To: design team
Subject: kick-off, wall-mounted two-arm robot with a camera head

Our research group studies how a machine learns to handle things that it sees. It needs a robot with two eight-axis arms, each with a gripping hand, and a stereo camera head on a four-axis neck. All of it hangs on a wall over a table, where people work beside it. We build one, and no series follows.

What it must do:
- Carry 0.5 kg in each hand at any reach, and grip objects up to 70 mm wide.
- Pick up an object from the table 1.2 m out from the wall. Both hands must also meet over the middle of the table, 0.8 m out, pointing straight down.
- Move a hand at 0.4 m/s with the arm stretched out.
- Carry two colour cameras at least 100 mm apart and 600 mm over the table. The head turns 80° to either side and looks 70° down.
- Drop nothing when the power is cut: no arm, no head, no gripped object.
- Let a 12 mm finger reach no gear.
- Trail no cable that could sweep objects off the table.

What it must fit:
- A solid wall that takes M8 anchors. The whole robot may weigh 45 kg.
- The control rack under the table, which gives 24 V at up to 32 A for the motors and has small separate supplies for the rest.
- Three cable holes in the table, 120 to 140 mm from the wall, at 238 mm left, 34 mm right and 276 mm right of the middle.

It works indoors in a clean laboratory, for hours at a time. This is a premium product: performance comes before cost.

We have a general prototype workshop for metal, sheet, wood and plastics, with printing and welding. Outside firms cast, mould, forge, cut gears, heat-treat, paint and make circuit boards. Catalogue drives and bearings are open to us.

The designer's answer:

**What the arm has to lift**

The worst case is the arm stretched out level with 0.5 kg in the hand. From the first bend to the finger pads I plan 972 mm, so the load alone asks 0.5 × 9.81 × 0.972 = 4.8 N m there. The links add more. With their estimated weights I get about 26 N m at the shoulder bend A2, 14 at the first elbow A4, 6 at the second elbow A6 and 2 at the wrist bend A8. Each roll sees nearly the same torque as the bend after it, once that bend stands square. So A1 is sized with A2, A5 with A6 and A7 with A8, while A3 carries A4's load.

**Where the shoulders stand**

A hand that points straight down with its fingertips on the table has its wrist hinge 118 + 152 = 270 mm up. I put the wall plates 310 mm over the table, so the arm works about level.

Plates square to the wall would leave the shoulder hinges 510 mm apart. It is 452 mm from A2 to A6, so two arms folded inward would both cross the middle. I turn each plate 30° outward on a wedge. The shoulder hinges then stand 470 mm from the middle and 442 mm from the wall.

**One pattern, repeated**

Rolls and bends alternate: a roll at a seam, a fork, a bend, a tongue, the next roll. Every roll is hollow, so the wires run inside.

The bends could have their motors across the hinge. At A6 the gear motor is 94 mm long and the fork is 56 mm wide inside; at the wrist it is 80 against 36. The motors would stick out, so they lie lengthwise and drive the hinge through bevel gears.

**Large joints: strain wave gears**

A planetary gearhead with 20 arcmin of play would cost 2.8 mm at the pads if it drove A2 through a 2:1 bevel pair. A1, A2 and A3 therefore get hollow strain wave reducers, each driven by an 80 W motor through spur gears.

At A2 the motor gives 0.073 × 119/18 = 0.48 N m. The seals take 0.24, three quarters of the rest arrive, and 120:1 and 2:1 make 43 N m. The axis is rated at 40 and needs 26. A1 gets 41 N m by the same sum, and A3 gets 22 against a need of 14.

At 30°/s A2's motor turns 5 × 2 × 120 × 119/18 = 7,930 rpm, close to its rated 8,000.

**The first elbow, built round its hinge**

A lengthwise drive like the shoulder's takes 225 mm from seam to hinge. At A4 that length would only add reach to lift. I use a short cup set round the hinge itself, with its motor lying in the next link. The fork shrinks to 100 mm. I estimate 17 N m there against a need of 14. This is the tightest of the large joints.

**Small joints**

A5 and A6 use a 26 mm gear motor: 2.9 N m × 3 = 8.7, rated 8, needed 6. A7 and A8 use a 22 mm one: 1.5 × 2 = 3.0, rated 2.7, needed 2. The neck takes over these drives, and its pan N3 has a 16 mm motor.

At A8 the rated torque puts 215 N on the bevel teeth (2.7 N m at a mean radius of 12.5 mm). The pinions' hubs therefore run in needle bearings, which relieve the gearheads' own bearings.

**Links for a robot built once**

Castings need patterns that one robot never pays back. Links and forks are milled from 6061 aluminium. Each tongue is a hollow shell with a screwed lid. Spigots round the lid screws locate the two halves, and each pattern of spigots is finished in one set-up. Plain plates are cut by laser. Pivots, shafts and rings are turned from 42CrMo4, except one aluminium ring at the elbow.

Each fork closes with two side plates that carry the hinge's pivots; at the first elbow the drive's hub takes the place of one. The pivots slide in their bearings, so a plate comes off by hand. A shim on the wheel side sets the bevel backlash, and one on the other side takes up the end float.

Every tongue but the first elbow's needs a slot through which the fork's pinion reaches the wheel. Sintered PA12 guards with 1 mm walls stand still in the fork and fill that slot at every angle. Printing makes drum, tunnel and wire channel in one piece.

**The hand**

Two jaws run on one miniature rail, driven by one screw with right- and left-hand threads. Each jaw travels 41 mm, so the hand opens to 82 mm. At 20 N a jaw and a friction of 0.5, the pads hold 20 N against a load of 4.9. The screw's lead angle is about 4°, so it should hold without current.

**The head**

Column, fork and neck top put the lenses about 718 mm over the table when upright. The cameras stand 120 mm apart in a milled bar. A round pin and a diamond pin under each camera fix its direction.

**Wires**

Four plugs hang under each arm's pillar, roughly above its hole in the table. From there a loom of thin PTFE wires runs through the rolls and sheds one lead to each motor. It parts at a coupling in every fork, so a joint can be taken off. The arm's rolls travel ±170° under control, and a steel pin stops them 1.5 to 3° later, before the loom winds up.

**Building and servicing it**

Drives are built as cartridges on the bench. Wedge, plate and pillar go on the wall first, then one pair of joints after another from the base out; each fork is closed last. The palm gets its lid once it sits on the wrist and its motor is plugged in. The links have no hatches, so changing a joint's motor means propping the arm and opening its joint.

**Check against the brief**

- Payload 0.5 kg: met with the estimated weights, but not yet shown with the drawn ones, which exceed my budget. The torques must be summed again from the drawn parts, A4's first; if it needs more than its 17 N m, the links beyond it must get lighter or its motor stronger. Motor heat inside closed links is to be tested.
- Grip 70 mm: met, 82 mm.
- Reach 1.2 m: met. With the pads 30 mm over the table, the arm reaches about 1.37 m from the wall.
- Hands meeting at 0.8 m: met. The wrist hinge lies 592 mm from the shoulder, and the links allow 718.
- Speed 0.4 m/s: met, 0.51 m/s (30°/s at 972 mm), with hardly any motor speed in reserve.
- Cameras: met, 120 mm apart and 718 mm up. Pan is 90° to either side, and the head looks 80° down.
- Nothing drops: to be tested. All arm and neck axes have spring brakes. Without one, only gear friction would hold the pan N3 once the neck leans. Its brake has to hold 1.5 N m / (3 × 250) = 2 mN m and makes the motor 60 mm long. In a neck top of 70 mm the motor's tail would run 8 mm into the bevel guard at full lean, so the neck top is 80 mm long. The grip relies on its screw.
- 12 mm finger: met. Guards fill the slots at the bends. At the hand, a flat cap would leave the small mitre gears of the grip open at two sides, 20 mm wide and 20 mm high. The cap therefore has two side walls, 2 mm thick, which reach down between the lugs and shut the gears in.
- Cables: met. Outside the wrist, the gripper's lead would bow out 65 mm. It runs inside, in a nylon tube through the wrist's end and the flange into the palm, and ends in the grip motor's own plug, so the palm needs no further connector. Of the cables that move, only the head's hang free: a short lead to each camera, high over the table, and the video cable behind the head. Its 450 mm start from a socket 447 mm over the table, so even a loop with both ends level stays 447 − 225 = 222 mm up.
- Supply: met at rated current, 30 A with every motor loaded. All motors at their current limits together would draw about 45 A, which the controller must prevent.
- Wall: not shown yet. A stretched arm pulls with about 85 N m, which is some 290 N on each of the two upper M8 anchors, 145 mm above the lower ones. The neck's wall bar has only 28 mm between its upper and lower anchors, and their pull is still to be calculated. The research group must tell us what the wall is made of, so that we can choose anchors whose permitted load covers both, also when an arm brakes.
- Mass 45 kg: met on paper. My budget is 34 kg, and the parts as drawn add up to about 38. It is to be weighed.
- Cost: not costed.

Some weak spots stay open. Gear play adds up to an estimated 4.4 mm at the pads, and the encoders on the motors do not see it; the cameras must correct it, and the research group has to say how closely. Bends have no stop pins and rely on the controller. Each needs a fixed stop just past its range, which has yet to be drawn. The crook between two links can still pinch, and with people beside the arm I do not accept that. Safe work beside the robot is therefore missed: a clear screen just outside the arms' reach must stand between them, so that both can work at once, and opening its door must stop the arms. The fingertips reach 1.43 m from the wall and 1.46 m to either side of the middle. The screen's height, its footing and the place of its door have to be worked out from the table's size and from where people work. The screen is not in the model below yet, and the robot cannot be released without it. The three limbs share no base plate, so the cameras must be calibrated to the arms after mounting.

design.py (build123d, millimetres) builds the pieces and their assembly, and ends with product, the parts list, where each made piece names the folder of its shop programs. Its other words: bodies: what moves as one, the first standing still; joins: how the copies of a body hold; joints: a tree, each at 0 in the pose drawn; stops: copies that meet at the end of a range; couples: gears, screws, belts and cables; cables: drawn only; order: each copy with the way it comes from, and how far; show: about six seconds of the product at work; stands: false if it is held, hung or bolted down; mounted: what a wall, door or bench holds; yearly: how many are made in a year; spec: the ratings, loads, sizes and flows of such a product; drives: what moves each axis; tools: tool points with their payload; tolerances: datums, sizes and fits that matter, by piece. Part 1 of 5:

FILE: design.py
"""A wall-mounted hand-eye robot with two eight-axis arms and a stereo head on a four-axis neck.

Every limb repeats one pattern: a roll at a seam, a fork, a bend, a tongue, the next roll.
In a link, z runs outward along it, y along its hinge, and x lies in the plane in which it bends.
A fork's origin is the seam before it, a tongue's origin is its hinge, a roll drive's origin is its seam.
"""

import math
from collections import defaultdict
from functools import cache

from build123d import *


class Sizes:
    """The named sizes of one piece or unit; like= takes over those of another."""

    def __init__(self, like=None, **sizes):
        self.__dict__.update(vars(like) if like else {}, **sizes)


# ---------------------------------------------------------------- Sizes

GAP = 1  # between links that turn on each other
PLAY = 0.1  # a side, round a plug in its shell
SLIP = 0.04  # play of a spigot in its seat
TIGHT = 0.025  # on the diameter of a pressed bush or needle cup
RUN = 0.03  # play of a shaft in its bush
BOND = 0.05  # play of a seat that takes retaining compound
SNUG = 0.012  # interference of a ball bearing in its housing, N7
K5 = 0.006  # and on its journal
LEAD = 0.3  # lead-in chamfers
SPIGOT = 1.5  # length of the locating spigots
CLOSE = 0.01  # play of a bearing ring that slides in its housing or on its journal, and of the pilots of a strain wave set
DRIVEN = 0.012  # interference of the wave generator on its shaft
SLIDE = 0.02  # play of a dowel in the piece that comes off it
TRUE_PLACE, LONG_PLACE = 0.03, 0.035  # position zone of the spigots of one pattern and of their seats, which are finished in one set-up; and on the largest pieces
SHIM = 0.5  # nominal; each is picked from a set in steps of 0.02 on assembly
BACKLASH = 0.05  # off each gear's teeth, in modules
SET_BACKLASH = 0.015  # and where a shim sets the mesh
WIDE_BACKLASH = 0.12  # and off the fine wheels on the reducers' inputs, whose play the reducer divides
PRESSURE_ANGLE = 20
THREADS = {2: (0.4, 2.4, 3.8), 2.5: (0.45, 2.9, 4.5), 3: (0.5, 3.4, 5.5), 4: (0.7, 4.5, 7), 5: (0.8, 5.5, 8.5), 6: (1, 6.6, 10), 8: (1.25, 9, 13)}  # pitch, clearance hole, cap head
SUNK_HEAD = 2.24  # ISO 10642, in diameters

# The wall is y = 0 and the table z = 0. Each arm's plate stands on a wedge that turns it outward.
SPLAY = 30
ARM_AT = (255, -70, 310)  # middle of the right plate's face
NECK_AT = (0, -208, 351)  # foot of the column
LEFT_POSE = (-6, 0, 4, 89, -5, 89, 99, -14)
RIGHT_POSE = (14, 0, 90, 80, -20, 4, 32, -30)
NECK_POSE = (0, -10, 0, 0)
PAYLOAD_KG = 0.5

# Axes: range from the straight limb, rated N m, degrees a second
ARM_AXES = {"A1": ((-170, 170), 40, 30), "A2": ((-95, 95), 40, 30), "A3": ((-170, 170), 20, 45), "A4": ((-100, 100), 17, 45),
            "A5": ((-170, 170), 8, 60), "A6": ((-100, 100), 8, 60), "A7": ((-170, 170), 2.7, 90), "A8": ((-95, 95), 2.7, 90)}
NECK_AXES = {"N1": ((-90, 90), 8, 45), "N2": ((-45, 45), 8, 30), "N3": ((-90, 90), 1.5, 90), "N4": ((-80, 30), 2.7, 90)}
GRIP_FORCE, GRIP_SPEED = 20, 15  # N and mm a second, at each jaw; that tips its carriage with 0.9 N m, and with 1.7 at the amplifier's limit
PEAK = 1.75  # times an axis's rated torque, at which its amplifier limits

# Ball bearings
B685 = Sizes(name="Bearing 685", bought="BEARING 685", bore=5, od=11, width=5)
B686 = Sizes(name="Bearing 686", bought="BEARING 686", bore=6, od=13, width=5)
B688 = Sizes(name="Bearing 688", bought="BEARING 688", bore=8, od=16, width=5)
B6800 = Sizes(name="Bearing 6800", bought="BEARING 6800", bore=10, od=19, width=5)
B6802 = Sizes(name="Bearing 6802", bought="BEARING 6802", bore=15, od=24, width=5)
B6803 = Sizes(name="Bearing 6803", bought="BEARING 6803", bore=17, od=26, width=5)
B6903 = Sizes(name="Bearing 6903", bought="BEARING 6903", bore=17, od=30, width=7)
B618_6 = Sizes(name="Bearing 618-6", bought="ball bearing 618/6, 6 x 13 x 3.5", bore=6, od=13, width=3.5, grams=2)
B6700 = Sizes(name="Bearing 6700", bought="thin section ball bearing 6700, 10 x 15 x 4", bore=10, od=15, width=4, grams=2)
B6707 = Sizes(name="Bearing 6707", bought="thin section ball bearing 6707, 35 x 44 x 5", bore=35, od=44, width=5, grams=15)
B6807 = Sizes(name="Bearing 6807", bought="thin section ball bearing 6807, 35 x 47 x 7", bore=35, od=47, width=7, grams=29)
B6808 = Sizes(name="Bearing 6808", bought="thin section ball bearing 6808, 40 x 52 x 7", bore=40, od=52, width=7, grams=32)
PIVOT_BEARINGS = (B6903, B6803, B6802, B618_6)
RACEWAY = 0.35  # deep
WAVE_WASHER = Sizes(od=10.8, bore=9, thick=0.3, waves=3.5, turns=5, free=4, fitted=3)  # under the outer ring of the 685; it keeps the 686 on its shoulder against the wave generator's pull

# Plain and needle bearings, which take the tooth forces off the small gear motors' shafts
WRAPPED, NEEDLES = "wrapped composite bush", "drawn cup needle bearing"
BUSH_2 = Sizes(name="Pan tip bush", bought=WRAPPED, bore=2, od=3.5, width=3)
BUSH_3 = Sizes(name="Pan bush", bought=WRAPPED, bore=3, od=4.5, width=3)
BUSH_4 = Sizes(name="Wrist bush", bought=WRAPPED, bore=4, od=5.5, width=4)
BUSH_5 = Sizes(name="Screw bush", bought="sintered bronze bush", bore=5, od=9, width=5)
BUSH_6 = Sizes(name="Middle bush", bought=WRAPPED, bore=6, od=8, width=6)
HK0606 = Sizes(name="Bearing HK0606", bought=f"{NEEDLES} HK0606,", bore=6, od=10, width=6, needles=12)
HK1010 = Sizes(name="Bearing HK1010", bought=f"{NEEDLES} HK1010,", bore=10, od=14, width=10, needles=18)
NEEDLE, CUP_WALL = 1.5, 0.5

# Brushed servo motors. Lengths and grams run from the mounting face back: gearhead, motor, brake, encoder. The shaft's flat or serration runs from plain, the pinion's stop, to out;
# a tip beyond it runs in a second bush. socket: the stage that takes the lead's plug; plug: its width and thickness; wire: across the two motor wires
ENCODER = "multi-turn absolute SSI encoder, 12 bits a turn, battery-buffered, on a keyed plug"
LARGE_MOTOR = Sizes(name="Large motor", bought=f"DC servo motor 32 x 57, 24 V 80 W, 73 mN m at 8000 rpm, 3 A, with spring brake and {ENCODER}",
                    d=32, lengths=(0, 57, 14, 7), grams=(0, 235, 40, 8), pilot=16, pcd=24, m=3, shaft=5, end="shaft", plain=5, out=13, serrated=False, tip=None, socket=3, plug=(11, 5), wire=1.3)
ELBOW_MOTOR = Sizes(LARGE_MOTOR, name="Elbow motor", bought=f"DC servo motor 30 x 42, 24 V 25 W, 41 mN m at 5800 rpm, 1.3 A, with spring brake and {ENCODER}",
                    d=30, lengths=(0, 42, 14, 6), grams=(0, 160, 40, 8), pilot=15, pcd=23, shaft=4, plain=4.5, out=10, wire=0.8)
MIDDLE_MOTOR = Sizes(ELBOW_MOTOR, name="Middle motor", bought=f"DC servo gear motor 26 mm, 24 V 20 W, planetary 150 to 1 with 20 arcmin of play, 2.9 N m at 35 rpm, 1 A, hardened shaft serrated to order, with spring brake and {ENCODER}",
                     d=26, lengths=(36, 42, 12, 4), grams=(95, 112, 32, 5), pilot=12, pcd=20.5, shaft=6, plain=9, out=17.5, serrated=True, bush=BUSH_6, tip=BUSH_4, socket=2, plug=(8, 3.4))
WRIST_MOTOR = Sizes(MIDDLE_MOTOR, name="Wrist motor", bought=f"DC servo gear motor 22 mm, 24 V 8 W, planetary 230 to 1 with 20 arcmin of play, 1.5 N m at 30 rpm, 0.45 A, hardened shaft serrated to order, with spring brake and {ENCODER}",
                    d=22, lengths=(36, 30, 10, 4), grams=(68, 56, 20, 4), pilot=9, pcd=17, m=2, shaft=4, plain=4.5, out=14.5, bush=BUSH_4, tip=None, socket=3, wire=0.7)
WRIST_SPUR_MOTOR = Sizes(WRIST_MOTOR, end="spur shaft", plain=8, out=16.5, tip=BUSH_3)
PAN_MOTOR = Sizes(WRIST_MOTOR, name="Pan motor", bought=f"DC servo gear motor 16 mm, 24 V 4.5 W, planetary 250 to 1, 0.55 N m at 45 rpm, 0.3 A, hardened shaft serrated to order, with spring brake and {ENCODER}",
                  d=16, lengths=(23, 24, 10, 3), grams=(27, 22, 8, 1.5), pilot=6, pcd=12.5, shaft=3, plain=7, out=15.5, bush=BUSH_3, tip=BUSH_2, plug=(5.5, 2.4))
GRIP_MOTOR = Sizes(PAN_MOTOR, name="Grip motor", bought=f"DC servo gear motor 16 mm, 24 V 4.5 W, planetary 8 to 1, 0.021 N m up to 1400 rpm, 0.3 A, with {ENCODER}",
                   lengths=(16, 24, 0, 3), grams=(20, 22, 0, 3), plain=4, out=10, serrated=False, tip=None)
MOTORS = (LARGE_MOTOR, ELBOW_MOTOR, MIDDLE_MOTOR, WRIST_MOTOR, PAN_MOTOR, GRIP_MOTOR)
MOTOR_STAGES = ("gearhead", "can", "brake", "encoder")
TAIL_D = 20  # brakes and encoders, at most
PLUG_SUNK = 2.5  # in its motor's socket
FLAT = 0.42  # a shaft's flat lies so many diameters from its axis
SERRATION = Sizes(teeth=3, deep=0.3, play=0.02)  # teeth to each mm of the shaft's diameter; at peak torque their flanks bear 90 MPa at most

# Strain wave reducers. With their seals, size 20 takes 0.31 N m at its input just to turn and size 17 takes 0.24; three quarters of the rest reach the joint.
# At the motor's rated current that leaves 41 N m at A1, 43 at A2 and 22 at A3
UNIT_20 = Sizes(name="Size 20 reducer", bought="strain wave reducer, size 20 with hollow input shaft and piloted output, 160 to 1, 40 N m, 0.31 N m of drag", ratio=160, od=95, flange=8, pcd=84, body=74, depth=25.5,
                out_z=19, input_z=-31.5, bore=21, guard=16, shaft=26, out_d=62, out_pcd=46, out_n=8, out_m=4, in_d=34, in_pcd=27.5, grams=(938, 276, 120))
UNIT_17 = Sizes(name="Size 17 reducer", bought="strain wave reducer, size 17 with hollow input shaft and piloted output, 120 to 1, 24 N m, 0.24 N m of drag", ratio=120, od=84, flange=7, pcd=74, body=64, depth=28.5,
                out_z=20, input_z=-35.5, bore=19, guard=14, shaft=24, out_d=54, out_pcd=40, out_n=12, out_m=3, in_d=32, in_pcd=25.5, grams=(680, 200, 120))
UNIT_SCREWS, INPUT_SCREWS = 12, 6
UNIT_PILOT = 3  # the output stands so far out of the housing
UNIT_SINK = (6.2, 3)  # counterbores of its flange
CUP_SET = Sizes(bought="strain wave reducer, short cup component set 20, 160 to 1, 28 N m, generator bore 6 H6 with a flat", ratio=160, od=70, width=6, pcd=62, pitch_d=50.8, depth=6,
                boss=32, boss_thick=2.5, boss_bore=16, boss_pcd=24, shaft=6)

# Spur pinions, and bevel gears. back: from the cones' apex to the gear's back face; serrated: the pinion's bore, which is a D otherwise
PINION_WIDTH = 8
LARGE_PINION = Sizes(name="Large pinion", module=0.5, teeth=18, bore=LARGE_MOTOR.shaft, serrated=False)
MIDDLE_PINION = Sizes(name="Middle pinion", module=0.8, teeth=19, bore=MIDDLE_MOTOR.shaft, serrated=True)
WRIST_PINION = Sizes(name="Wrist pinion", module=0.5, teeth=20, bore=WRIST_MOTOR.shaft, serrated=True)
PAN_PINION = Sizes(WRIST_PINION, name="Pan pinion", bore=PAN_MOTOR.shaft)
SHOULDER_BEVEL = Sizes(name="Shoulder bevel", module=2, teeth=(20, 40), face=13, backlash=SET_BACKLASH, back=(44, 30.5), hub=(32, 54), bore=(20, 25), serrated=False, pcd=44, n=6, m=5, screw=20)
ELBOW_BEVEL = Sizes(name="Elbow bevel", module=0.7, teeth=(15, 70), face=4, backlash=BACKLASH, back=(25.5, 13.5), hub=(9, 8), bore=(ELBOW_MOTOR.shaft, CUP_SET.shaft), serrated=False, n=0)
MIDDLE_BEVEL = Sizes(SHOULDER_BEVEL, name="Middle bevel", module=1, teeth=(15, 45), face=7, back=(33, 15), hub=(HK1010.bore, 40), bore=(MIDDLE_MOTOR.shaft, 22), serrated=True, pcd=33, n=4, m=3, screw=14)
WRIST_BEVEL = Sizes(MIDDLE_BEVEL, name="Wrist bevel", teeth=(15, 30), face=5.5, back=(22.5, 10), hub=(HK0606.bore, 26), bore=(WRIST_MOTOR.shaft, 11), pcd=18.5, m=2, screw=8)
TILT_BEVEL = Sizes(ELBOW_BEVEL, name="Tilt bevel", module=1, teeth=(14, 28), face=5, back=(25.5, 13), hub=(HK0606.bore, 10.4), bore=(WRIST_MOTOR.shaft, 8), serrated=True)
GRIP_BEVEL = Sizes(ELBOW_BEVEL, name="Grip bevel", module=0.5, teeth=(24, 24), face=2.5, back=(10, 10), hub=(9, 9.6), bore=(GRIP_MOTOR.shaft, 5))
WHEEL_SPIGOT = 2.5  # of the ring that centres a hinge's wheel

# Housings of the small bevel pinions, whose hardened and ground hubs run in needles. high: over the root plate; screws, jacks: radius of the fixing screws and of the jacking threads
MIDDLE_HOUSING = Sizes(name="Middle pinion housing", motor=MIDDLE_MOTOR, needles=HK1010, boss=18, high=14, hole=7.2, flange=3, screws=15, jacks=15.5, m=3, screw=6)
WRIST_HOUSING = Sizes(name="Wrist pinion housing", motor=WRIST_MOTOR, needles=HK0606, boss=13, high=8, hole=6.6, flange=2.5, screws=10.5, jacks=12, m=2, screw=5)

# Guards of the bevel gears: a drum round the wheel and a tunnel round the pinion. radius, tunnel: inside; top: y of the drum's roof; room, hood: from the hinge to where the tunnel ends inside and outside; cone: and to where its tapered end does, and its radius there;
# foot: half width, and height over and under the root's top; pegs: their x; channel: half width for the loom; mouth: width of the drum's opening to the tunnel, under the deck
GUARD = Sizes(wall=1, gap=0.5, peg=3, peg_length=2.5, play=0.3)
SHOULDER_GUARD = Sizes(name="Shoulder guard", radius=41.4, top=11.3, tunnel=22.3, room=39, hood=39, cone=(25, 14.5), foot=(53, 1.6, 4), pegs=35, deck=-18.7, slit=(9, 8), eye=32, mouth=36)
MIDDLE_GUARD = Sizes(name="Middle guard", radius=23.5, top=4.4, tunnel=9.5, room=14.5, hood=13.5, foot=(22, 4.6, 0), pegs=14, channel=3.5)
WRIST_GUARD = Sizes(name="Wrist guard", radius=16, top=4, tunnel=8.8, room=9.3, hood=8.3, foot=(17, 3.6, 0), pegs=9, channel=2.2)

# Where the loom passes metal: rubber grommets, and liners cut from nylon tube of 1 mm wall
LEAD_GROMMET = Sizes(name="Lead grommet", hole=6, bore=4, panel=1.5, od=9, lip=1.5)
PINION_LINER = Sizes(name="Pinion liner", hole=12, length=52)
ROLL_LINER = Sizes(name="Roll liner", hole=28, length=25)
SHAFT_LINER = Sizes(name="Shaft liner", hole=7, length=37)
PAN_LINER = Sizes(name="Pan liner", hole=7, length=30)
UPPER_LINER = Sizes(name="Upper arm liner", hole=10, length=3)
MIDDLE_LINER = Sizes(name="Middle liner", hole=9, length=4)
FOREARM_LINER = Sizes(name="Forearm liner", hole=6.5, length=3)
HAND_LINER = Sizes(name="Hand liner", hole=7, length=29)  # from inside the wrist's end to inside the palm
LINERS = (PINION_LINER, ROLL_LINER, SHAFT_LINER, PAN_LINER, UPPER_LINER, MIDDLE_LINER, FOREARM_LINER, HAND_LINER)
TIE = Sizes(wide=2.5, thick=1, head=(3.6, 5, 3.5), lead=3)

# The loom parts in every fork, at a pair of keyed housings for crimped contacts, whose socket is stuck to the fork
SIGNAL_POLES = "in two rows at 1.25, for 0.05 to 0.14 mm2, 1.5 A a pole with all poles in use"
LARGE_COUPLING = Sizes(name="Large loom", poles=46, kind=SIGNAL_POLES, size=(31, 6, 13))
MIDDLE_COUPLING = Sizes(name="Middle loom", poles=30, kind=SIGNAL_POLES, size=(21, 6, 13))
SMALL_COUPLING = Sizes(name="Small loom", poles=8, kind=SIGNAL_POLES, size=(7.5, 5, 13))
POWER_COUPLING = Sizes(name="Power loom", poles=2, kind="at 3, for 0.2 to 0.5 mm2, 5 A a pole", size=(7, 8, 24))  # for the two wires of A3's motor

# Roll drives: cartridges of end block, gearing and motor carrier. rear, floor, front: z of the block's back, of the carrier's floor and of the front bearing's back.
# toward: the motor's bearing from the axis; legs: radius and bearings of the carrier's legs; leg_play: of their spigots; fix: thread, x and z of the screws through the shell;
# stop: radius and bearing of the stop pin in the next link; pin: its diameter, length and how far it stands out; swing: half its way; liner: and the z of its mouth
A1_DRIVE = Sizes(name="A1", unit=UNIT_20, motor=LARGE_MOTOR, pinion=LARGE_PINION, teeth=161, toward=45, seat=-12, rear=-20, floor=-50, thick=4, end=(120, 120), plug=(115.3, 115.3), lip=1.5,
                 legs=(52, (135, 225, 315)), leg=9, leg_play=0.06, m=3, leg_screw=45, unit_screw=12, fix=(3, 46, -11), stop=(53, 0), pin=(6, 20, 5), swing=172.5, bridge=None, board=(-30, 0))
A3_DRIVE = Sizes(A1_DRIVE, name="A3", unit=UNIT_17, teeth=119, toward=54, seat=-11, rear=-19, floor=-53, end=(92, 94), plug=(87.8, 88),
                 legs=(40.5, (135, 225, 315)), unit_screw=10, fix=(3, 30, -10), stop=(39, 225), pin=(5, 16, 3.7), swing=172, board=(-25, 0))
A5_DRIVE = Sizes(name="A5", unit=None, motor=MIDDLE_MOTOR, pinion=MIDDLE_PINION, teeth=57, toward=145, bearings=(B6808, B6707), front=-11, rear=-11, floor=-21, thick=8, end=(86, 68), plug=(80.8, 62), lip=1.5,
                 legs=(33, (30, 210, 330)), leg=8, leg_play=SLIP, m=3, leg_screw=25, fix=(3, 35, -7.5), stop=(28.4, 0), pin=(3, 10, 3), hardened=True, swing=171, bore=ROLL_LINER.hole, liner=(ROLL_LINER, -2.5), out=(34, 3), bridge=None)
A7_DRIVE = Sizes(A5_DRIVE, name="A7", motor=WRIST_SPUR_MOTOR, pinion=WRIST_PINION, teeth=40, toward=40, bearings=(B6803, B6800), front=-9, rear=-13, floor=-29, thick=7, end=(49, 44), plug=(44.8, 39), lip=1,
                 legs=(17.5, (150, 210, 330)), leg=6.5, m=2.5, leg_screw=30, fix=(2.5, 19, -6), stop=(16.5, 0), pin=(3, 8, 3), hardened=False, bore=SHAFT_LINER.hole, liner=(SHAFT_LINER, SPIGOT), out=(12, 2.5),
                 bridge=Sizes(wide=7, thick=4, leg=5.4, spigot=4))  # its motor stands too near the front bearing for a bush in the block
N3_DRIVE = Sizes(A7_DRIVE, name="N3", motor=PAN_MOTOR, pinion=PAN_PINION, teeth=60, bearings=(B6803, B6700), rear=-9, floor=-19, thick=6, end=(66, 54), plug=(60.4, 49),
                 legs=(20.5, (140, 220, 320)), leg_screw=22, fix=(2.5, 25, -6), swing=92, liner=(PAN_LINER, 5.5), bridge=None)
N1_DRIVE = Sizes(A5_DRIVE, swing=N3_DRIVE.swing)  # A5's cartridge, in a block with a shorter groove
STOP_ROOM = 0.3  # round a stop pin and under its tip
STOP_TIGHT = 0.02  # the holes of the hardened stop pins, and of the cameras' pins, are reamed so much under size
STOP_DOG = Sizes(wide=12, nose=37, step=43, heel=50, thick=6, over=2.8, play=0.1)  # A3's block has no room for a groove. nose, step, heel: from the axis; over: thickness over the reducer's flange; play: in its slot
WHEEL_WEB, WHEEL_RIM = 4.5, 2  # the spur wheel on a reducer's input: web, and the rim that centres it

# Forks. length: seam to hinge; deep: at both; inner: between the side plates; ear: hinge to their ends; root: hinge to the root plate's face; rise: of the root's own walls;
# pockets: half width and both ends of those inside a side plate; press: of its pivot; way: x and y of the loom in the root; parts_at: y of its coupling, and its place along the wall or the root;
# datum: x and z from the hinge, where a setting pin passes the ear on -y and enters the straight tongue. Walls, posts
SETTING_PIN = Sizes(d=3, deep=5.5)  # a tool, which is taken out again
SHOULDER_FORK = Sizes(name="Shoulder fork", length=225, deep=(118, 102), inner=100, side=10, ear=51, bevel=26, root=81, root_thick=8, rise=25, base=14, wall=2.5, post=10, corner=8.5, m=4, screw=20,
                      pockets=((44, 20, 126), (27, 140, 203)), skin=2.5, press=0.035, roll=A1_DRIVE, roll_screw=12, gears=SHOULDER_BEVEL, guard=SHOULDER_GUARD, axis=-6.5, bearing=B6903,
                      coupling=LARGE_COUPLING, parts_at=(-20, 52), datum=(36, 25))
UPPER_FORK = Sizes(name="Upper arm fork", length=100, deep=(92, 82), inner=70, side=5, ear=41, bevel=21, root=56, root_thick=3, rise=0, base=15, wall=9, post=9, corner=8.5, m=3, screw=14,
                   pockets=(), press=0.035, roll=A3_DRIVE, roll_screw=10, gears=None, guard=None, bearing=B6803, liner=UPPER_LINER, way=(9, 16.5), coupling=LARGE_COUPLING, parts_at=(1, 19), datum=(0, 36))
MIDDLE_FORK = Sizes(name="Middle fork", length=130, deep=(86, 80), inner=56, side=6, ear=31, bevel=13, root=38, root_thick=4, rise=0, base=6, wall=2.5, post=9, corner=6.5, m=3, screw=14,
                    pockets=((32, 10, 70),), skin=2, press=0.03, roll=A5_DRIVE, roll_screw=10, gears=MIDDLE_BEVEL, guard=MIDDLE_GUARD, housing=MIDDLE_HOUSING, axis=-3, bearing=B6802,
                    liner=MIDDLE_LINER, way=(0, 13.5), dowels=9, coupling=MIDDLE_COUPLING, parts_at=(13, 52), datum=(0, 26))
FOREARM_FORK = Sizes(name="Forearm fork", length=118, deep=(44, 42), inner=36, side=5, ear=22, bevel=9, root=24, root_thick=3, rise=0, base=5, wall=2, post=7.5, corner=4.5, m=2.5, screw=12,
                     pockets=(), press=0.02, roll=A7_DRIVE, roll_screw=8, gears=WRIST_BEVEL, guard=WRIST_GUARD, housing=WRIST_HOUSING, axis=-1.5, bearing=B618_6,
                     liner=FOREARM_LINER, way=(0, 12.2), dowels=6, coupling=SMALL_COUPLING, parts_at=(11, 52), datum=(0, 17))
SHOULDER_LID = Sizes(SHOULDER_FORK, name="Shoulder fork lid", bearing=B6803)  # carries no gear, and turns on a lighter bearing
SHOULDER_POWER = Sizes(SHOULDER_FORK, coupling=POWER_COUPLING, parts_at=(-43, 52))  # its second coupling

# Tongues and the neck's column: a shell and a lid that meet at y = split. deep, wide: at the hinge and at the seam; flat: where the width starts to taper.
# slot: lower edge and end of the opening in the nose; floors: half widths of the bays between the posts; seat: y of the wheel's seat, a boss or a pad
UPPER_ARM = Sizes(name="Upper arm", length=100, deep=(96, 92), wide=(98, 94), flat=30, bevel=24, wall=2, corner=8.5, split=17.5, slot=(-30, 29), posts=(39,), post=8, m=3, screw=40,
                  floors=(44.5, 44.5), seat=-37, boss=27, pad=None, fork=SHOULDER_FORK, roll=A3_DRIVE)
MIDDLE_LINK = Sizes(name="Middle link", length=122, deep=(92, 86), wide=(68, 68), flat=0, bevel=22, wall=2.5, corner=6.5, split=22, slot=(11, 22), posts=(30,), post=7, m=2.5, screw=20,
                    floors=(31, 31), seat=-17.5, boss=None, pad=40, fork=UPPER_FORK, roll=A5_DRIVE)
FOREARM = Sizes(name="Forearm", length=148, deep=(56, 49), wide=(54, 44), flat=31, bevel=12, wall=2, corner=5.5, split=15.5, slot=(-12.5, 16.5), posts=(27,), post=7, m=2.5, screw=20,
                floors=(24.5, 20.9), seat=-18, boss=None, pad=31, fork=MIDDLE_FORK, roll=A7_DRIVE, board=(-7, 72))
WRIST = Sizes(name="Wrist", length=118, deep=(35, 35), wide=(34, 34), flat=0, bevel=8, wall=2, corner=3.5, split=14, slot=(-10.5, 12), posts=(19, 92), post=6, m=2, screw=10,
              floors=(15, 15, 15), seat=-11.5, boss=None, pad=23, fork=FOREARM_FORK, roll=None, end=8)
NECK_TOP = Sizes(FOREARM, name="Neck top", length=80, deep=(56, 66), wide=(54, 54), flat=0, slot=(-12.5, -6), posts=(46,), floors=(24.5, 24.5), pad=50, roll=N3_DRIVE)  # long enough for a motor with a brake
COLUMN = Sizes(name="Column", length=141, deep=(98, 88), wide=(80, 70), flat=0, wall=3.5, corner=6.5, split=15, posts=(60,), post=8, m=3, screw=30,
               floors=(35, 32), boss=None, pad=None, fork=None, roll=A5_DRIVE, foot=10, sockets=(22, 96), socket_y=-14, plug_turn=25, board=(-5, 32))
POST_LENGTH = 8

# The elbow's drive lies round its hinge; levels along y
ELBOW = Sizes(bearing=B6807, hub_top=-25, spline=-19, cover=3, axis=6.5, lug=(26, 4, 30, 16), lean=7, hub_pcd=25, hub_spigot=12, hub_neck=(31.5, 1.5), room=55, ring=1.2, screws=(60, 120, 150, 210, 240, 300))
ELBOW_GUARD = Sizes(radius=25.2, roof=3.1, hood=7.8, hood_from=17, ears=31, ear=(6, 2.5))  # inside sizes; ear: wide and thick
SHOULDER_FLANGE = Sizes(disc=5, rim=58, neck=28, stub=14, bore=PINION_LINER.hole + 1)  # carries the shoulder's pinion on its reducer

# Arm base
PLATE = Sizes(high=165, wide=195, thick=10, bolts=(72.5, 86), spigot=14, rim=10)
PILLAR = Sizes(length=205, side=120, wall=3, sockets_at=40, socket_pitch=29)
MOUTH = Sizes(side=A1_DRIVE.plug[0] + PLAY, deep=18.5, corner=6, bevel=8)  # milled into both ends of the tube; bevel: of the plugs' corners
HATCH = Sizes(at=118, window=(84, 80), corner=6.5, lap=11, thick=2)  # under the pillar, to the board and the plugs
WEDGE = Sizes(thick=15, cover=3, rim=20, toe=23.5, cover_screws=(30, 100), wall_bolts=(30, 135))  # inside and wall bolts
ARM_PLUG = Sizes(name="Arm", m=20, pitch=1, d=25, plug=44, sleeve=20, cable=9, angled=False, key=None, flat=9, nut=(26, 3), grams=(22, 45, 4))
ARM_PLUGS = [Sizes(ARM_PLUG, name=f"Arm {job}", key=key, bought=f"circular connector pair, {poles} poles, key at {key} degrees, 125 V 3 A, panel socket M20 x 1 with a flat and cable plug")
             for job, poles, key in (("large drives", 19, 45), ("small drives", 12, 135), ("encoders", 26, 225), ("brakes", 4, 315))]  # none fits another's socket
NECK_PLUG = Sizes(ARM_PLUG, name="Neck", bought="circular connector pair, 37 poles and two coaxial, 125 V 3 A, panel socket M20 x 1 and angled cable plug", plug=40, sleeve=8, cable=14, angled=True, grams=(25, 40, 0.8))
VIDEO_PLUG = Sizes(name="Video", bought="circular connector pair, 12 poles with two coaxial, 30 V 2 A, panel socket M14 x 1 and cable plug", m=14, pitch=1, d=20, plug=30, sleeve=10, cable=11, angled=False, key=None, grams=(12, 16, 0.8))
BOOT_NECK = 4  # of a sleeve, in its plug
TABLE_HOLES = ((-238, -120), (34, -130), (276, -139))  # where the rack's cables come up

# Gripper, from the wrist link's end; its jaws travel along the wrist's hinge
FLANGE = Sizes(high=62, wide=30, plate=3, length=14, rib=8, ribs=27, middle_rib=6, wrist_screws=(9, 7.5), dowels=8, lead=9)
PALM = Sizes(high=75, wide=40, length=62, lid=2.5, wall=2.5, end=6, floor=2, corner=4.5, vent=(48, 2), vent_at=57)
PALM_FRONT = FLANGE.length + PALM.length
SPINDLE = Sizes(d=5, length=130, lead=1, y=-9, z=PALM_FRONT + 14, collar=6.5, nut=8, nut_length=6.5)
SCREW_BLOCK = Sizes(length=46, wide=20, base=3, lug=BUSH_5.width, high=23, feet=(19, 5.8), cap=2, cap_screws=7)
RAIL = Sizes(length=136, wide=7, high=4.8, y=10, pitch=15, screws=5, sink=(4.2, 2.3), carriage=(22.5, 17, 8), carriage_holes=(4, 6), thread=2.5)  # miniature size 7, standard carriage
JAW = Sizes(stroke=41, outer=64, blade=4.5, blade_wide=20, tip=152, foot=4, heel=4.5, pad=32, corner=3.5)  # a short heel, which passes over the palm

# Neck bracket and head
NECK_FLANGE = Sizes(side=124, thick=15, window=44, foot_screws=((38, -38), (8, -27)), beam_screws=((48, -30), (21, -21)))
BEAM = Sizes(length=242, wide=72, high=54, wall=4, end=12, corner=6.5, screws=(24, 16))
WALL_BAR = Sizes(wide=150, thick=10, bolts=(58, 14))
CARRIER = Sizes(reach=135, high=36, wide=40, bevel=10, knee=38, tail=(106, 70), tail_thick=25, wall=2.5, floor=2.5, bottom=5, split=12, corner=4.5, posts=(-20, 24), access=20, leads=(-88, 28))
TILT = Sizes(shaft=8, length=58, collar=10.4, bracket=6, face=30, dowels=5, bearing=B688)
BAR = Sizes(length=184, high=38, front=26, back=18, bridge=4, lug=10, end=4, wall=3, corner=5.5)
CAMERA = Sizes(baseline=120, body=(38, 44, 29), lens=32, lens_length=26, foot=6.35, dowels=14)  # 1/4-20 foot between two dowel holes, C mount
DIAMOND_PIN = Sizes(head=2.96, land=1, waist=2.4)  # a camera's second pin; it takes up 0.09 in the distance of the two holes
BLOCKS = ((92, 42), (72, 44), (65, 33))  # across and high; the lowest is a hexagon
LIFT = 60
BLOCKS_AT = (249, -1136)

# Electrics
BOARD = Sizes(size=(30, 54), corner=2, thick=1.6, holes=23, hole=3.2, stand=5, plugs=10.5, plug_high=5)
WIRE = Sizes(signal=0.6, common=0.8, packing=0.7, sleeve=0.2)  # across PTFE wires: 1.3 is 0.34 mm2, 0.8 is 0.14, 0.7 is 0.08 and 0.6 is 0.05
HOLE_PLUG = Sizes(head=24, tall=1.5, deep=8.7, wall=1.2, fingers=6, slot=2, barb=0.4)


# ---------------------------------------------------------------- Features

UP, DOWN = (Align.CENTER, Align.CENTER, Align.MIN), (Align.CENTER, Align.CENTER, Align.MAX)
X, Y, Z = Vector(1, 0, 0), Vector(0, 1, 0), Vector(0, 0, 1)
HERE = Location()
ALONG_Y = Rot(-90, 0, 0)  # lays a piece's z along the hinge
SIDES = (1, -1)


def facing(x, y, z, way):
    return Location(Plane((x, y, z), z_dir=way))


def polar(radius, angle):
    return radius * math.cos(math.radians(angle)), radius * math.sin(math.radians(angle))


def circle_of(pcd, count, z, way=Z, start=0):
    return [facing(*polar(pcd / 2, start + 360 * k / count), z, way) for k in range(count)]


def corners(a, b):
    return [(i * a, j * b) for i in SIDES for j in SIDES]


def drill(spots, d, depth, below=0):
    with Locations(*[spot * Pos(0, 0, -below) for spot in spots]):
        Cylinder(d / 2, depth, align=DOWN, mode=Mode.SUBTRACT)


def seat(spots, d, depth):
    """A bore that fits, with its lead-in."""
    drill(spots, d, depth)
    with Locations(*spots):
        Cone(d / 2, d / 2 + LEAD, LEAD, align=DOWN, mode=Mode.SUBTRACT)


def spigot(spots, d, length=SPIGOT):
    with Locations(*spots):
        Cylinder(d / 2, length - LEAD, align=UP)
    with Locations(*[spot * Pos(0, 0, length) for spot in spots]):
        Cone(d / 2, d / 2 - LEAD, LEAD, align=DOWN)


def spigot_round(m):
    """The diameter of a spigot round a screw."""
    return 2 * m - 0.5


class Screws:
    """A pattern of like screws, which clamp grip mm before their thread bites. It cuts their holes, too."""

    def __init__(self, head, m, length, grip, spots):
        self.head, self.m, self.length, self.grip, self.spots = head, m, length, grip, spots
        self.name = f"{head} screw M{m}x{length}"

    def moved(self, place):
        return Screws(self.head, self.m, self.length, self.grip, [place * spot for spot in self.spots])

    def clear(self):
        hole, rim = THREADS[self.m][1], SUNK_HEAD * self.m
        drill(self.spots, hole, self.grip)
        if self.head == "Sunk":
            with Locations(*[spot * Pos(0, 0, (hole - rim) / 2) for spot in self.spots]):
                Cone(hole / 2, rim / 2 + 0.6, (rim - hole) / 2 + 0.6, align=UP, mode=Mode.SUBTRACT)

    def tap(self, depth=None):
        drill(self.spots, self.m, depth or self.length - self.grip + math.ceil(7 * THREADS[self.m][0]) / 2, self.grip)

    def threads(self, depth):
        """Their tapped holes in a bought part."""
        return [thread(spot * Pos(0, 0, -self.grip), self.m, THREADS[self.m][0], depth) for spot in self.spots]


class Dowels:
    """Like pins, pressed into one piece, which stand so far out of its faces at spots. It reams their holes, too."""

    def __init__(self, d, length, out, spots):
        self.d, self.length, self.out, self.spots = d, length, out, spots
        self.name = f"Dowel {d}x{length}"

    def moved(self, place):
        return Dowels(self.d, self.length, self.out, [place * spot for spot in self.spots])

    def fast(self, depth, under=0):
        seat(self.spots, self.d - under, depth)

    def over(self, depth):
        """In the piece that goes on over them."""
        seat([spot * Rot(180, 0, 0) for spot in self.spots], self.d + SLIDE, depth)

    def under(self, thick, depth):
        """In the piece behind the one that they pass through."""
        seat([spot * Pos(0, 0, -thick) for spot in self.spots], self.d + SLIDE, depth)


def grommet_hole(spot, wall):
    """Spot-faced from inside, down to the panel that a lead's grommet is made for."""
    drill([spot], LEAD_GROMMET.hole, wall)
    drill([spot], LEAD_GROMMET.od + 1.5, wall - LEAD_GROMMET.panel, LEAD_GROMMET.panel)


def thread(spot, d, pitch, depth, male=False):
    return {"male": male, "d": d, "pitch": pitch, "from": point(spot), "to": point(spot, 0, 0, -depth)}


def point(place, x=0, y=0, z=0):
    return [round(v, 4) for v in (place * Pos(x, y, z)).position]


def direction(place, way):
    return [round(v, 6) for v in ((place * Pos(way)).position - place.position).normalized()]


def outline(points, radius=0):
    with BuildSketch() as sketch:
        Polygon(*points, align=None)
        if radius:
            fillet(sketch.vertices(), radius)
    return sketch.sketch


def symmetric(half, radius=0):
    """An outline from its points on the +x side, lowest first."""
    return outline([*half, *[(-x, z) for x, z in reversed(half)]], radius)


def slab(plan, y0, y1, mode=Mode.ADD):
    """A plan in x and z, from y0 to y1."""
    extrude(Plane.XZ.offset(-y1) * plan, amount=y1 - y0, dir=-Y, mode=mode)


def turned(profile):
    revolve(Plane.XZ * outline(profile), Axis.Z)


def stepped(steps, z, bore=0):
    """The profile of a shaft of (diameter, length) steps from z up, with a lead-in at each end."""
    side = []
    for d, length in steps:
        side += [(d / 2, z), (d / 2, z + length)]
        z += length
    (r0, z0), (r1, z1) = side[0], side[-1]
    return [(bore / 2, z0), (r0 - LEAD, z0), (r0, z0 + LEAD), *side[1:-1], (r1, z1 - LEAD), (r1 - LEAD, z1), (bore / 2, z1)]


def flat(d, z0, z1):
    """The flat on a shaft, toward +x."""
    with Locations((FLAT * d, 0, z0)):
        Box(d, d, z1 - z0, align=(Align.MIN, Align.CENTER, Align.MIN), mode=Mode.SUBTRACT)


def d_bore(d, play=BOND, reach=60):
    with BuildSketch() as hole:
        Circle((d + play) / 2)
        with Locations((FLAT * d + BOND / 2, 0)):
            Rectangle(d, d, align=(Align.MIN, Align.CENTER), mode=Mode.SUBTRACT)
    extrude(hole.sketch, amount=reach, both=True, mode=Mode.SUBTRACT)


def serration(d, play=0):
    """Straight-sided teeth inside a shaft's diameter, the first on +x."""
    teeth, tip = SERRATION.teeth * d, (d - SLIP + play) / 2
    root = tip - SERRATION.deep
    return outline([polar(radius, 360 * (k + eighths / 8) / teeth) for k in range(teeth) for radius, eighths in ((tip, -1), (tip, 1), (root, 3), (root, 5))])


def pinion_bore(d, serrated, reach=60):
    if serrated:
        extrude(serration(d, SERRATION.play), amount=reach, both=True, mode=Mode.SUBTRACT)
    else:
        d_bore(d)


def half_tooth(module, teeth, radius, backlash=BACKLASH):
    """Half the angle, in radians, that an involute tooth takes at a radius."""
    pressure = math.radians(PRESSURE_ANGLE)
    here = math.acos(min(module * teeth / 2 * math.cos(pressure) / radius, 1))
    return (math.pi / 2 - backlash) / teeth + math.tan(pressure) - pressure - math.tan(here) + here


def spur_outline(module, teeth, backlash=BACKLASH):
    """Involute teeth, the first on +x."""
    pitch = module * teeth / 2
    root, tip = pitch - 1.25 * module, pitch + module
    foot = max(root, pitch * math.cos(math.radians(PRESSURE_ANGLE)))
    at = lambda k, side, r: polar(r, 360 * k / teeth + side * math.degrees(half_tooth(module, teeth, r, backlash)))
    with BuildSketch() as sketch:
        with BuildLine():
            edges = []
            for k in range(teeth):
                edges += [Edge.make_three_point_arc(*[at(k, side, r) for r in (foot, pitch, tip)]) for side in SIDES]
                edges += [Edge.make_line(at(k, -1, tip), at(k, 1, tip)), Edge.make_line(at(k, 1, root), at(k + 1, -1, root))]
                edges += [Edge.make_line(at(k, side, root), at(k, side, foot)) for side in SIDES if foot > root]
            add(edges)
        make_face()
    return sketch.sketch


def on_cone(gears, which, share, up):
    """Radius and z of a point on bevel gear 0 (the pinion) or 1 (the wheel): a share of the way from the apex to the heel, and up modules over the pitch cone."""
    own, other = gears.teeth[which], gears.teeth[1 - which]
    rise = up / math.hypot(own, other)
    return share * gears.module * (own / 2 + rise * other), share * gears.module * (rise * own - other / 2)


def toe_share(gears):
    return 1 - 2 * gears.face / gears.module / math.hypot(*gears.teeth)


def bevel_front(gears, which):
    """Radius and z of the front face."""
    return on_cone(gears, which, toe_share(gears), -1.5)


def bevel_blank(gears, which):
    """Behind its apex at the origin."""
    front, heel = bevel_front(gears, which), on_cone(gears, which, 1, -2.5 if gears.teeth[which] > gears.teeth[1 - which] else -1.5)
    hub, back = gears.hub[which] / 2, -gears.back[which]
    turned([(0, back), (hub, back), (hub, heel[1]), heel, on_cone(gears, which, 1, 1), on_cone(gears, which, toe_share(gears), 1), front, (0, front[1])])


def bevel_teeth(gears, which):
    """Straight teeth, the first on +x; every flank runs to the apex."""
    module, teeth, depth = gears.module, gears.teeth[which], 2 * gears.back[which]
    virtual = teeth * math.hypot(*gears.teeth) / gears.teeth[1 - which]
    levels = (-1.25, -0.5, 0, 0.5, 1.15) if gears.backlash < BACKLASH else (-1.25, 0, 1.15)
    flank = [(*on_cone(gears, which, 1, up), math.degrees(half_tooth(module, virtual, module * (virtual / 2 + up), gears.backlash)) * virtual / teeth) for up in levels]
    rim = [Vector(*polar(r, 360 * k / teeth + side * half), z) * (depth / -z) for k in range(teeth) for side in (-1, 1) for r, z, half in flank[::-side]]
    faces = [Face(Wire.make_polygon(loop)) for loop in (rim, [p / 50 for p in rim], *[(a / 50, a, b, b / 50) for a, b in zip(rim, rim[1:] + rim[:1])])]
    add(Solid(Shell(faces)), clean=False, mode=Mode.INTERSECT)


# ---------------------------------------------------------------- Where things sit in a roll drive


def motor_screws(motor, grip):
    length = next(n for n in (5, 6, 8, 10, 12, 25) if n >= grip + 1.2 * motor.m)
    return Screws("Sunk", motor.m, length, grip, circle_of(motor.pcd, 2, grip))


def motor_place(drive):
    """The motor's face; its two screws lie across the line to the axis."""
    reach = drive.pinion.module * (drive.teeth + drive.pinion.teeth) / 2
    return Pos(*polar(reach, drive.toward), drive.floor - drive.thick) * Rot(0, 0, drive.toward + 90)


def leg_screws(drive):
    radius, angles = drive.legs
    back = drive.floor - drive.thick
    return Screws("Cap", drive.m, drive.leg_screw, drive.rear - back, [facing(*polar(radius, a), back, -Z) for a in angles])


def leg_ends(drive, way):
    return [facing(*polar(drive.legs[0], a), drive.rear, way) for a in drive.legs[1]]


def leg_seat(drive):
    return drive.leg - 2


def unit_screws(drive):
    """Sunk in the reducer's flange, so that a roll's stop pin passes over them."""
    grip = drive.unit.flange - UNIT_SINK[1]
    return Screws("Cap", 3, drive.unit_screw, grip, circle_of(drive.unit.pcd, UNIT_SCREWS, drive.seat + grip))


def stop_pin(drive):
    """In the base of the next link."""
    return Dowels(*drive.pin, [facing(*polar(*drive.stop), 0, -Z)])


def stop_angle(drive):
    """From the straight limb to either stop."""
    return drive.swing + math.degrees(STOP_ROOM / drive.stop[0])


def stop_groove(drive):
    """The way of a stop pin that stands on +x."""
    radius, wide = drive.stop[0], drive.pin[0] + 2 * STOP_ROOM
    with BuildSketch() as groove:
        Circle(radius + wide / 2)
        Circle(radius - wide / 2, mode=Mode.SUBTRACT)
        Polygon((0, 0), polar(3 * radius, drive.swing), (-3 * radius, 0), polar(3 * radius, -drive.swing), align=None, mode=Mode.SUBTRACT)
        with Locations(*[polar(radius, side * drive.swing) for side in SIDES]):
            Circle(wide / 2)
    return groove.sketch


DOG_PLACE = Pos(0, 0, -GAP) * Rot(0, 0, A3_DRIVE.stop[1])  # the dog lies on its -x side, across the axis from the pin


def dog_plan(play=0):
    with BuildSketch() as plan:
        with Locations((-STOP_DOG.heel, 0)):
            Circle((STOP_DOG.wide + play) / 2)
            Rectangle(STOP_DOG.heel - STOP_DOG.nose, STOP_DOG.wide + play, align=(Align.MIN, Align.CENTER))
    return plan.sketch


def dog_screw():
    """It only keeps the dog in its slot, whose walls take the blow."""
    return Screws("Sunk", 4, 12, STOP_DOG.thick, [Pos(-STOP_DOG.heel, 0)])


def tip_place(drive):
    """The mouth of the bush beyond a small roll's pinion."""
    return motor_place(drive) * facing(0, 0, drive.thick + PINION_WIDTH + 2 * GAP, -Z)


def pinion_screws(drive):
    """They hold the motor, and its bridge if it has one."""
    return motor_screws(drive.motor, drive.thick + (PINION_WIDTH + 2 * GAP + drive.bridge.thick if drive.bridge else 0))


def plug_on(face, high):
    """What enters a mouth of the pillar."""
    with BuildSketch() as section:
        Rectangle(*A1_DRIVE.plug)
        chamfer(section.vertices(), MOUTH.bevel)
    with BuildPart(mode=Mode.PRIVATE) as plug:
        extrude(section.sketch, amount=high)
        chamfer(plug.edges().group_by(Axis.Z)[-1], LEAD)
    add(face * plug.part)


def wheel_screws(unit):
    return Screws("Sunk", 3, 8, WHEEL_WEB, circle_of(unit.in_pcd, INPUT_SCREWS, unit.input_z - WHEEL_WEB, -Z))


def output_screws(unit, head, length, grip):
    return Screws(head, unit.out_m, length, grip, circle_of(unit.out_pcd, unit.out_n, unit.out_z + grip))


def roll_screws(drive, base, length):
    """From inside the next link, through its base, into the roll's output."""
    if drive.unit:
        return output_screws(drive.unit, "Cap", length, base - drive.seat - drive.unit.out_z).moved(Pos(0, 0, drive.seat))
    return Screws("Cap", drive.out[1], length, base - SPIGOT, circle_of(drive.out[0], 4, base, start=45))


def block_screws(drive, outside):
    """Through both cheeks of the shell, whose faces lie at y = outside, into the end block."""
    m, x, z = drive.fix
    return Screws("Sunk", m, 10 if m == 3 else 8, outside - drive.plug[1] / 2, [facing(a, b, z, Y * b) for a, b in corners(x, outside)])


def pillar_screws(z):
    side = block_screws(A1_DRIVE, PILLAR.side / 2).moved(Pos(0, 0, z - A1_DRIVE.fix[2]))
    return Screws("Sunk", side.m, side.length, side.grip, [turn * spot for turn in (HERE, Rot(0, 0, 90)) for spot in side.spots])


def board_place(drive):
    return Pos(*drive.board, drive.floor - drive.thick - BOARD.stand) * Rot(180, 0, 0)


def board_screws():
    return Screws("Cap", 3, 10, BOARD.thick + BOARD.stand, [Pos(0, side * BOARD.holes, BOARD.thick) for side in SIDES])


def roll_socket(drive, base, length):
    """What the base of the next link needs to sit on a roll's output."""
    mouth = [facing(0, 0, 0, -Z)]
    if unit := drive.unit:
        face = drive.seat + unit.out_z
        drill(mouth, unit.body + 2 * GAP, face - UNIT_PILOT + GAP)
        seat([facing(0, 0, face - UNIT_PILOT + GAP, -Z)], unit.out_d + SLIP, UNIT_PILOT - GAP)
        drill(mouth, unit.shaft + 2 * GAP, base)
        stop_pin(drive).fast(base + 2.5, STOP_TIGHT)
    else:
        seat(mouth, drive.bearings[0].bore + SLIP, SPIGOT)
        drill(mouth, drive.bore, base)
        stop_pin(drive).fast(base + 0.5, STOP_TIGHT if drive.hardened else 0)
    roll_screws(drive, base, length).clear()


def block_holes(drive):
    """Holes of the plate that carries a roll drive."""
    if unit := drive.unit:
        seat([Pos(0, 0, drive.seat)], unit.body + SLIP, drive.seat - drive.rear)
        unit_screws(drive).tap(drive.seat - drive.rear)
    else:
        bearing = drive.bearings[0]
        seat([facing(0, 0, drive.rear, -Z)], housing_bore(bearing), drive.front + bearing.width - drive.rear)
        drill([HERE], shoulder_bore(bearing), -drive.rear)
        if not drive.bridge:
            seat([tip_place(drive)], drive.motor.tip.od, drive.motor.tip.width + 0.5)
    seat(leg_ends(drive, -Z), leg_seat(drive), SPIGOT + 0.5)
    screws = leg_screws(drive)
    screws.tap(screws.length - screws.grip + 1.5 if drive in (A1_DRIVE, A7_DRIVE) else -drive.rear)  # blind under the stop's groove


def inner_ring_od(bearing):
    return bearing.bore + 0.32 * (bearing.od - bearing.bore)


def collar(bearing):
    """A shaft's shoulder, which touches the inner ring only."""
    return bearing.bore + math.floor(0.6 * (bearing.od - bearing.bore)) / 2


def housing_bore(bearing):
    return bearing.od - SNUG


def journal(bearing):
    return bearing.bore + K5


def sliding_journal(bearing):
    """Goes into its ring by hand, so that no press force passes through the balls."""
    return bearing.bore - CLOSE


def shoulder_bore(bearing):
    return bearing.od - round(0.3 * (bearing.od - bearing.bore))


@cache
def end_block(drive):
    """Closes a link at its seam: a lip on the shell's end and a plug inside it."""
    with BuildPart() as block:
        with Locations((0, 0, -GAP)):
            Box(*drive.end, drive.lip, align=DOWN)
            if drive is not A1_DRIVE:
                Box(*drive.plug, -drive.rear - GAP, align=DOWN)
        if drive is A1_DRIVE:
            plug_on(facing(0, 0, -GAP, -Z), -drive.rear - GAP)
        if drive.unit:
            drill([HERE], drive.unit.od + 1, -drive.seat)
        block_holes(drive)
        if drive is A3_DRIVE:
            extrude(DOG_PLACE * dog_plan(STOP_DOG.play), amount=STOP_DOG.thick, dir=-Z, mode=Mode.SUBTRACT)
            dog_screw().moved(DOG_PLACE).tap(-drive.rear)
        else:
            extrude(stop_groove(drive), amount=drive.pin[2] + STOP_ROOM, dir=-Z, mode=Mode.SUBTRACT)
        (pillar_screws(drive.fix[2]) if drive is A1_DRIVE else block_screws(drive, drive.end[1] / 2)).tap()
    return block.part

@cache
def motor_carrier(drive):
    """A floor on three legs; it holds the motor at its centre distance. In a small roll it also holds the back of the gear shaft, and a bush for the motor's."""
    face, screws = motor_place(drive), motor_screws(drive.motor, drive.thick).moved(motor_place(drive))
    with BuildPart() as carrier:
        with BuildSketch(Plane.XY.offset(drive.floor)):
            pads = [(spot, drive.leg / 2 + 1) for spot in leg_ends(drive, Z)] + [(spot, 1.12 * drive.motor.m + 1.3) for spot in screws.spots] + [(face, drive.motor.pilot / 2 + 2.5)]
            pads += [] if drive.unit else [(HERE, drive.bearings[1].od / 2 + 2.5)]
            for spot, radius in pads:
                with Locations((spot.position.X, spot.position.Y)):
                    Circle(radius)
            make_hull()
        extrude(amount=-drive.thick)
        with Locations(*leg_ends(drive, Z)):
            Cylinder(drive.leg / 2, drive.rear - drive.floor, align=DOWN)
        spigot(leg_ends(drive, Z), leg_seat(drive) - drive.leg_play)
        drill(leg_ends(drive, Z), THREADS[drive.m][1], -drive.floor + drive.thick, -SPIGOT)
        seat([face * Pos(0, 0, drive.thick)], drive.motor.pilot + SLIP if drive.unit else drive.motor.bush.od, drive.thick)
        if drive.bridge:
            seat(screws.spots, drive.bridge.spigot + SLIP, SPIGOT + 0.5)
            drill(screws.spots, THREADS[screws.m][1], drive.thick)
        else:
            screws.clear()
        middle = [Pos(0, 0, drive.floor)]
        if drive.unit:
            seat(middle, drive.unit.guard, drive.thick)
            board_screws().moved(board_place(drive)).tap(drive.thick)
        else:
            seat(middle, drive.bearings[1].od + CLOSE, drive.bearings[1].width + SHIM)  # the bearing slides in, onto a shim that takes up the end float
            drill(middle, shoulder_bore(drive.bearings[1]), drive.thick)
            drill([face * Rot(180, 0, 0)], drive.motor.pilot + 4 * PLAY, SPIGOT + 0.5)
    return carrier.part


@cache
def make_a7_bridge():
    """Spans the pinion with the bush for the tip of the motor's shaft; in the motor's coordinates"""
    drive, b, screws = A7_DRIVE, A7_DRIVE.bridge, pinion_screws(A7_DRIVE)
    under, feet = screws.grip - b.thick, circle_of(drive.motor.pcd, 2, drive.thick, -Z)
    with BuildPart() as bridge:
        with BuildSketch(Plane.XY.offset(under)):
            SlotCenterToCenter(drive.motor.pcd, b.wide)
        extrude(amount=b.thick)
        with Locations(*feet):
            Cylinder(b.leg / 2, under - drive.thick, align=DOWN)
        spigot(feet, b.spigot)
        seat([facing(0, 0, under, -Z)], drive.motor.tip.od, b.thick)
        screws.clear()
    return bridge.part


def gear_shaft_profile(drive):
    front, back = drive.bearings
    tip = drive.pinion.module * (drive.teeth + 2)
    waist = drive.front - drive.floor - GAP - PINION_WIDTH
    return stepped([(journal(back), back.width), (collar(back), GAP), (tip, PINION_WIDTH), (min(collar(front), tip - 2.5), waist), (journal(front), SPIGOT - drive.front)], drive.floor - back.width, drive.bore)


@cache
def gear_shaft(drive):
    """The hollow output shaft of a small roll, with its wheel cut on it."""
    with BuildPart() as shaft:
        turned([(min(r, drive.pinion.module * (drive.teeth - 2.6) / 2), z) for r, z in gear_shaft_profile(drive)])
        with BuildSketch(Plane.XY.offset(drive.floor + GAP)):
            add(spur_outline(drive.pinion.module, drive.teeth))
            Circle(drive.bore / 2, mode=Mode.SUBTRACT)
        extrude(amount=PINION_WIDTH)
        fork = MIDDLE_FORK if drive is A5_DRIVE else FOREARM_FORK
        roll_screws(drive, fork.base, fork.roll_screw).tap()
    return shaft.part


@cache
def input_wheel(drive):
    """The spur wheel on a hollow reducer's input shaft, in the reducer's coordinates."""
    unit = drive.unit
    with BuildPart() as wheel:
        extrude(Pos(0, 0, unit.input_z - WHEEL_WEB) * spur_outline(drive.pinion.module, drive.teeth, WIDE_BACKLASH), amount=WHEEL_WEB + WHEEL_RIM, dir=Z)
        top = [Pos(0, 0, unit.input_z + WHEEL_RIM)]
        seat(top, unit.in_d + SLIP, WHEEL_RIM)
        drill(top, unit.bore - 3, WHEEL_WEB + WHEEL_RIM)
        wheel_screws(unit).clear()
    return wheel.part


# ---------------------------------------------------------------- Forks


def half_deep(link, z):
    return (link.deep[0] + (link.deep[1] - link.deep[0]) * max(z, 0) / link.length) / 2


def frame_tip(fork):
    return fork.length - fork.root - fork.root_thick


def root_top(fork):
    return fork.length - fork.root + fork.rise


def root_half(fork):
    return math.floor(2 * half_deep(fork, root_top(fork))) / 2


def pivot_kind(fork, side):
    return SHOULDER_LID if fork is SHOULDER_FORK and side > 0 else fork


def side_place(fork, side):
    return Location(Plane((0, side * fork.inner / 2, 0), x_dir=(-side, 0, 0), z_dir=(0, side, 0)))


def side_screws(fork):
    """In a side plate's coordinates."""
    edge = fork.post / 2
    rows = [edge + 1, frame_tip(fork) - edge] + [root_top(fork) - edge] * (fork.rise > 0)
    return Screws("Sunk", fork.m, fork.screw, fork.side, [Pos(side * round(half_deep(fork, z) - edge - 0.3, 1), z, fork.side) for side in SIDES for z in rows])


def side_spigots(fork, way):
    """Round the two screws nearest to the hinge; they locate a side plate on the frame, or at the shoulder on the root."""
    spots = side_screws(fork).spots
    return [facing(spot.position.X, spot.position.Y, 0, way) for spot in (spots[len(spots) // 2 - 1], spots[-1])]


def side_holes(fork, locating):
    """In the piece that the side plates lie on."""
    for side in SIDES:
        side_screws(fork).moved(side_place(fork, side)).tap()
        if locating:
            seat([side_place(fork, side) * spot for spot in side_spigots(fork, Z)], spigot_round(fork.m) + SLIP, SPIGOT + 0.5)


def root_screws(fork):
    x, z = round(half_deep(fork, frame_tip(fork)) - fork.post / 2, 1), root_top(fork)
    if fork is SHOULDER_FORK:
        return Screws("Sunk", 3, 40, fork.rise + fork.root_thick, [Pos(a, b, z) for a, b in corners(root_half(fork) - fork.post / 2, fork.inner / 4)])
    return Screws("Sunk", fork.m, fork.roll_screw, fork.root_thick, [Pos(side * x, 0, z) for side in SIDES])


def root_dowels(fork):
    """They locate a small pinion's root plate on the frame; the two are reamed together."""
    spots = [facing(spot.position.X, side * fork.dowels, frame_tip(fork), -Z) for side, spot in zip(SIDES, root_screws(fork).spots)]
    return Dowels(3, 2 * fork.root_thick, fork.root_thick, spots)


def peg_level(fork):
    _, over, under = fork.guard.foot
    return root_top(fork) + (over - under) / 2


def housing_screws(housing):
    return Screws("Sunk", housing.m, housing.screw, housing.flange, circle_of(2 * housing.screws, 2, housing.flange, start=45))


def jack_spots(housing):
    return circle_of(2 * housing.jacks, 2, housing.flange)


def housing_plan(housing, gap=0):
    """The outline of its flange."""
    lobes = [(HERE, housing.boss / 2 + 1), *[(spot, SUNK_HEAD * housing.m / 2 + 1.3) for spot in housing_screws(housing).spots], *[(spot, housing.m / 2 + 1.5) for spot in jack_spots(housing)]]
    with BuildSketch() as plan:
        for spot, radius in lobes:
            with Locations((spot.position.X, spot.position.Y)):
                Circle(radius + gap)
        make_hull()
    return plan.sketch


def motor_seat(housing, thick):
    """In a plate on a gear motor's face: one bore centres the motor from below and the pinion's housing from above."""
    seat([facing(0, 0, 0, -Z)], housing.motor.pilot + SLIP, thick)
    motor_screws(housing.motor, thick).clear()
    housing_screws(housing).moved(Pos(0, 0, thick)).tap(thick)


def shoulder_drive_place():
    """The shoulder's reducer is the upper arm's, turned to a bend: where its seam would lie."""
    return Pos(0, SHOULDER_FORK.axis, SHOULDER_FORK.length - SHOULDER_FORK.root - A3_DRIVE.seat)


@cache
def fork_frame(fork):
    """A U of base and two tapering walls, which end in posts."""
    tip, half = frame_tip(fork), fork.inner / 2
    inside = lambda z: half_deep(fork, z) - fork.wall
    with BuildPart() as frame:
        slab(symmetric([(half_deep(fork, 0), 0), (half_deep(fork, tip), tip)]), -half, half)
        mouth = round(half_deep(fork, tip) - fork.post, 1)
        slab(symmetric([(mouth, fork.base + (fork.wall < fork.post) * fork.post), (mouth, tip + 2 * fork.corner)], fork.corner), -half, half, Mode.SUBTRACT)
        if fork.wall < fork.post:
            knee, neck = fork.base + fork.post - 1, tip - fork.post
            slab(symmetric([(inside(0) - fork.post + 1, fork.base), (inside(knee), knee), (inside(neck), neck)], fork.corner), -half, half, Mode.SUBTRACT)
        roll_socket(fork.roll, fork.base, fork.roll_screw)
        if fork is MIDDLE_FORK:  # the loom's way round the motor
            drill([Pos(*fork.way, fork.base)], 7, fork.base)
        elif fork is FOREARM_FORK:  # and the ways of the two leads into which it parts
            drill([Pos(*polar(fork.roll.bore / 2, angle), fork.base) for angle in (0, 90)], 4.2, fork.base)
        root_screws(fork).tap()
        if fork.gears and not fork.rise:
            root_dowels(fork).over(fork.root_thick + 1)
        side_holes(fork, not fork.rise)
    return frame.part
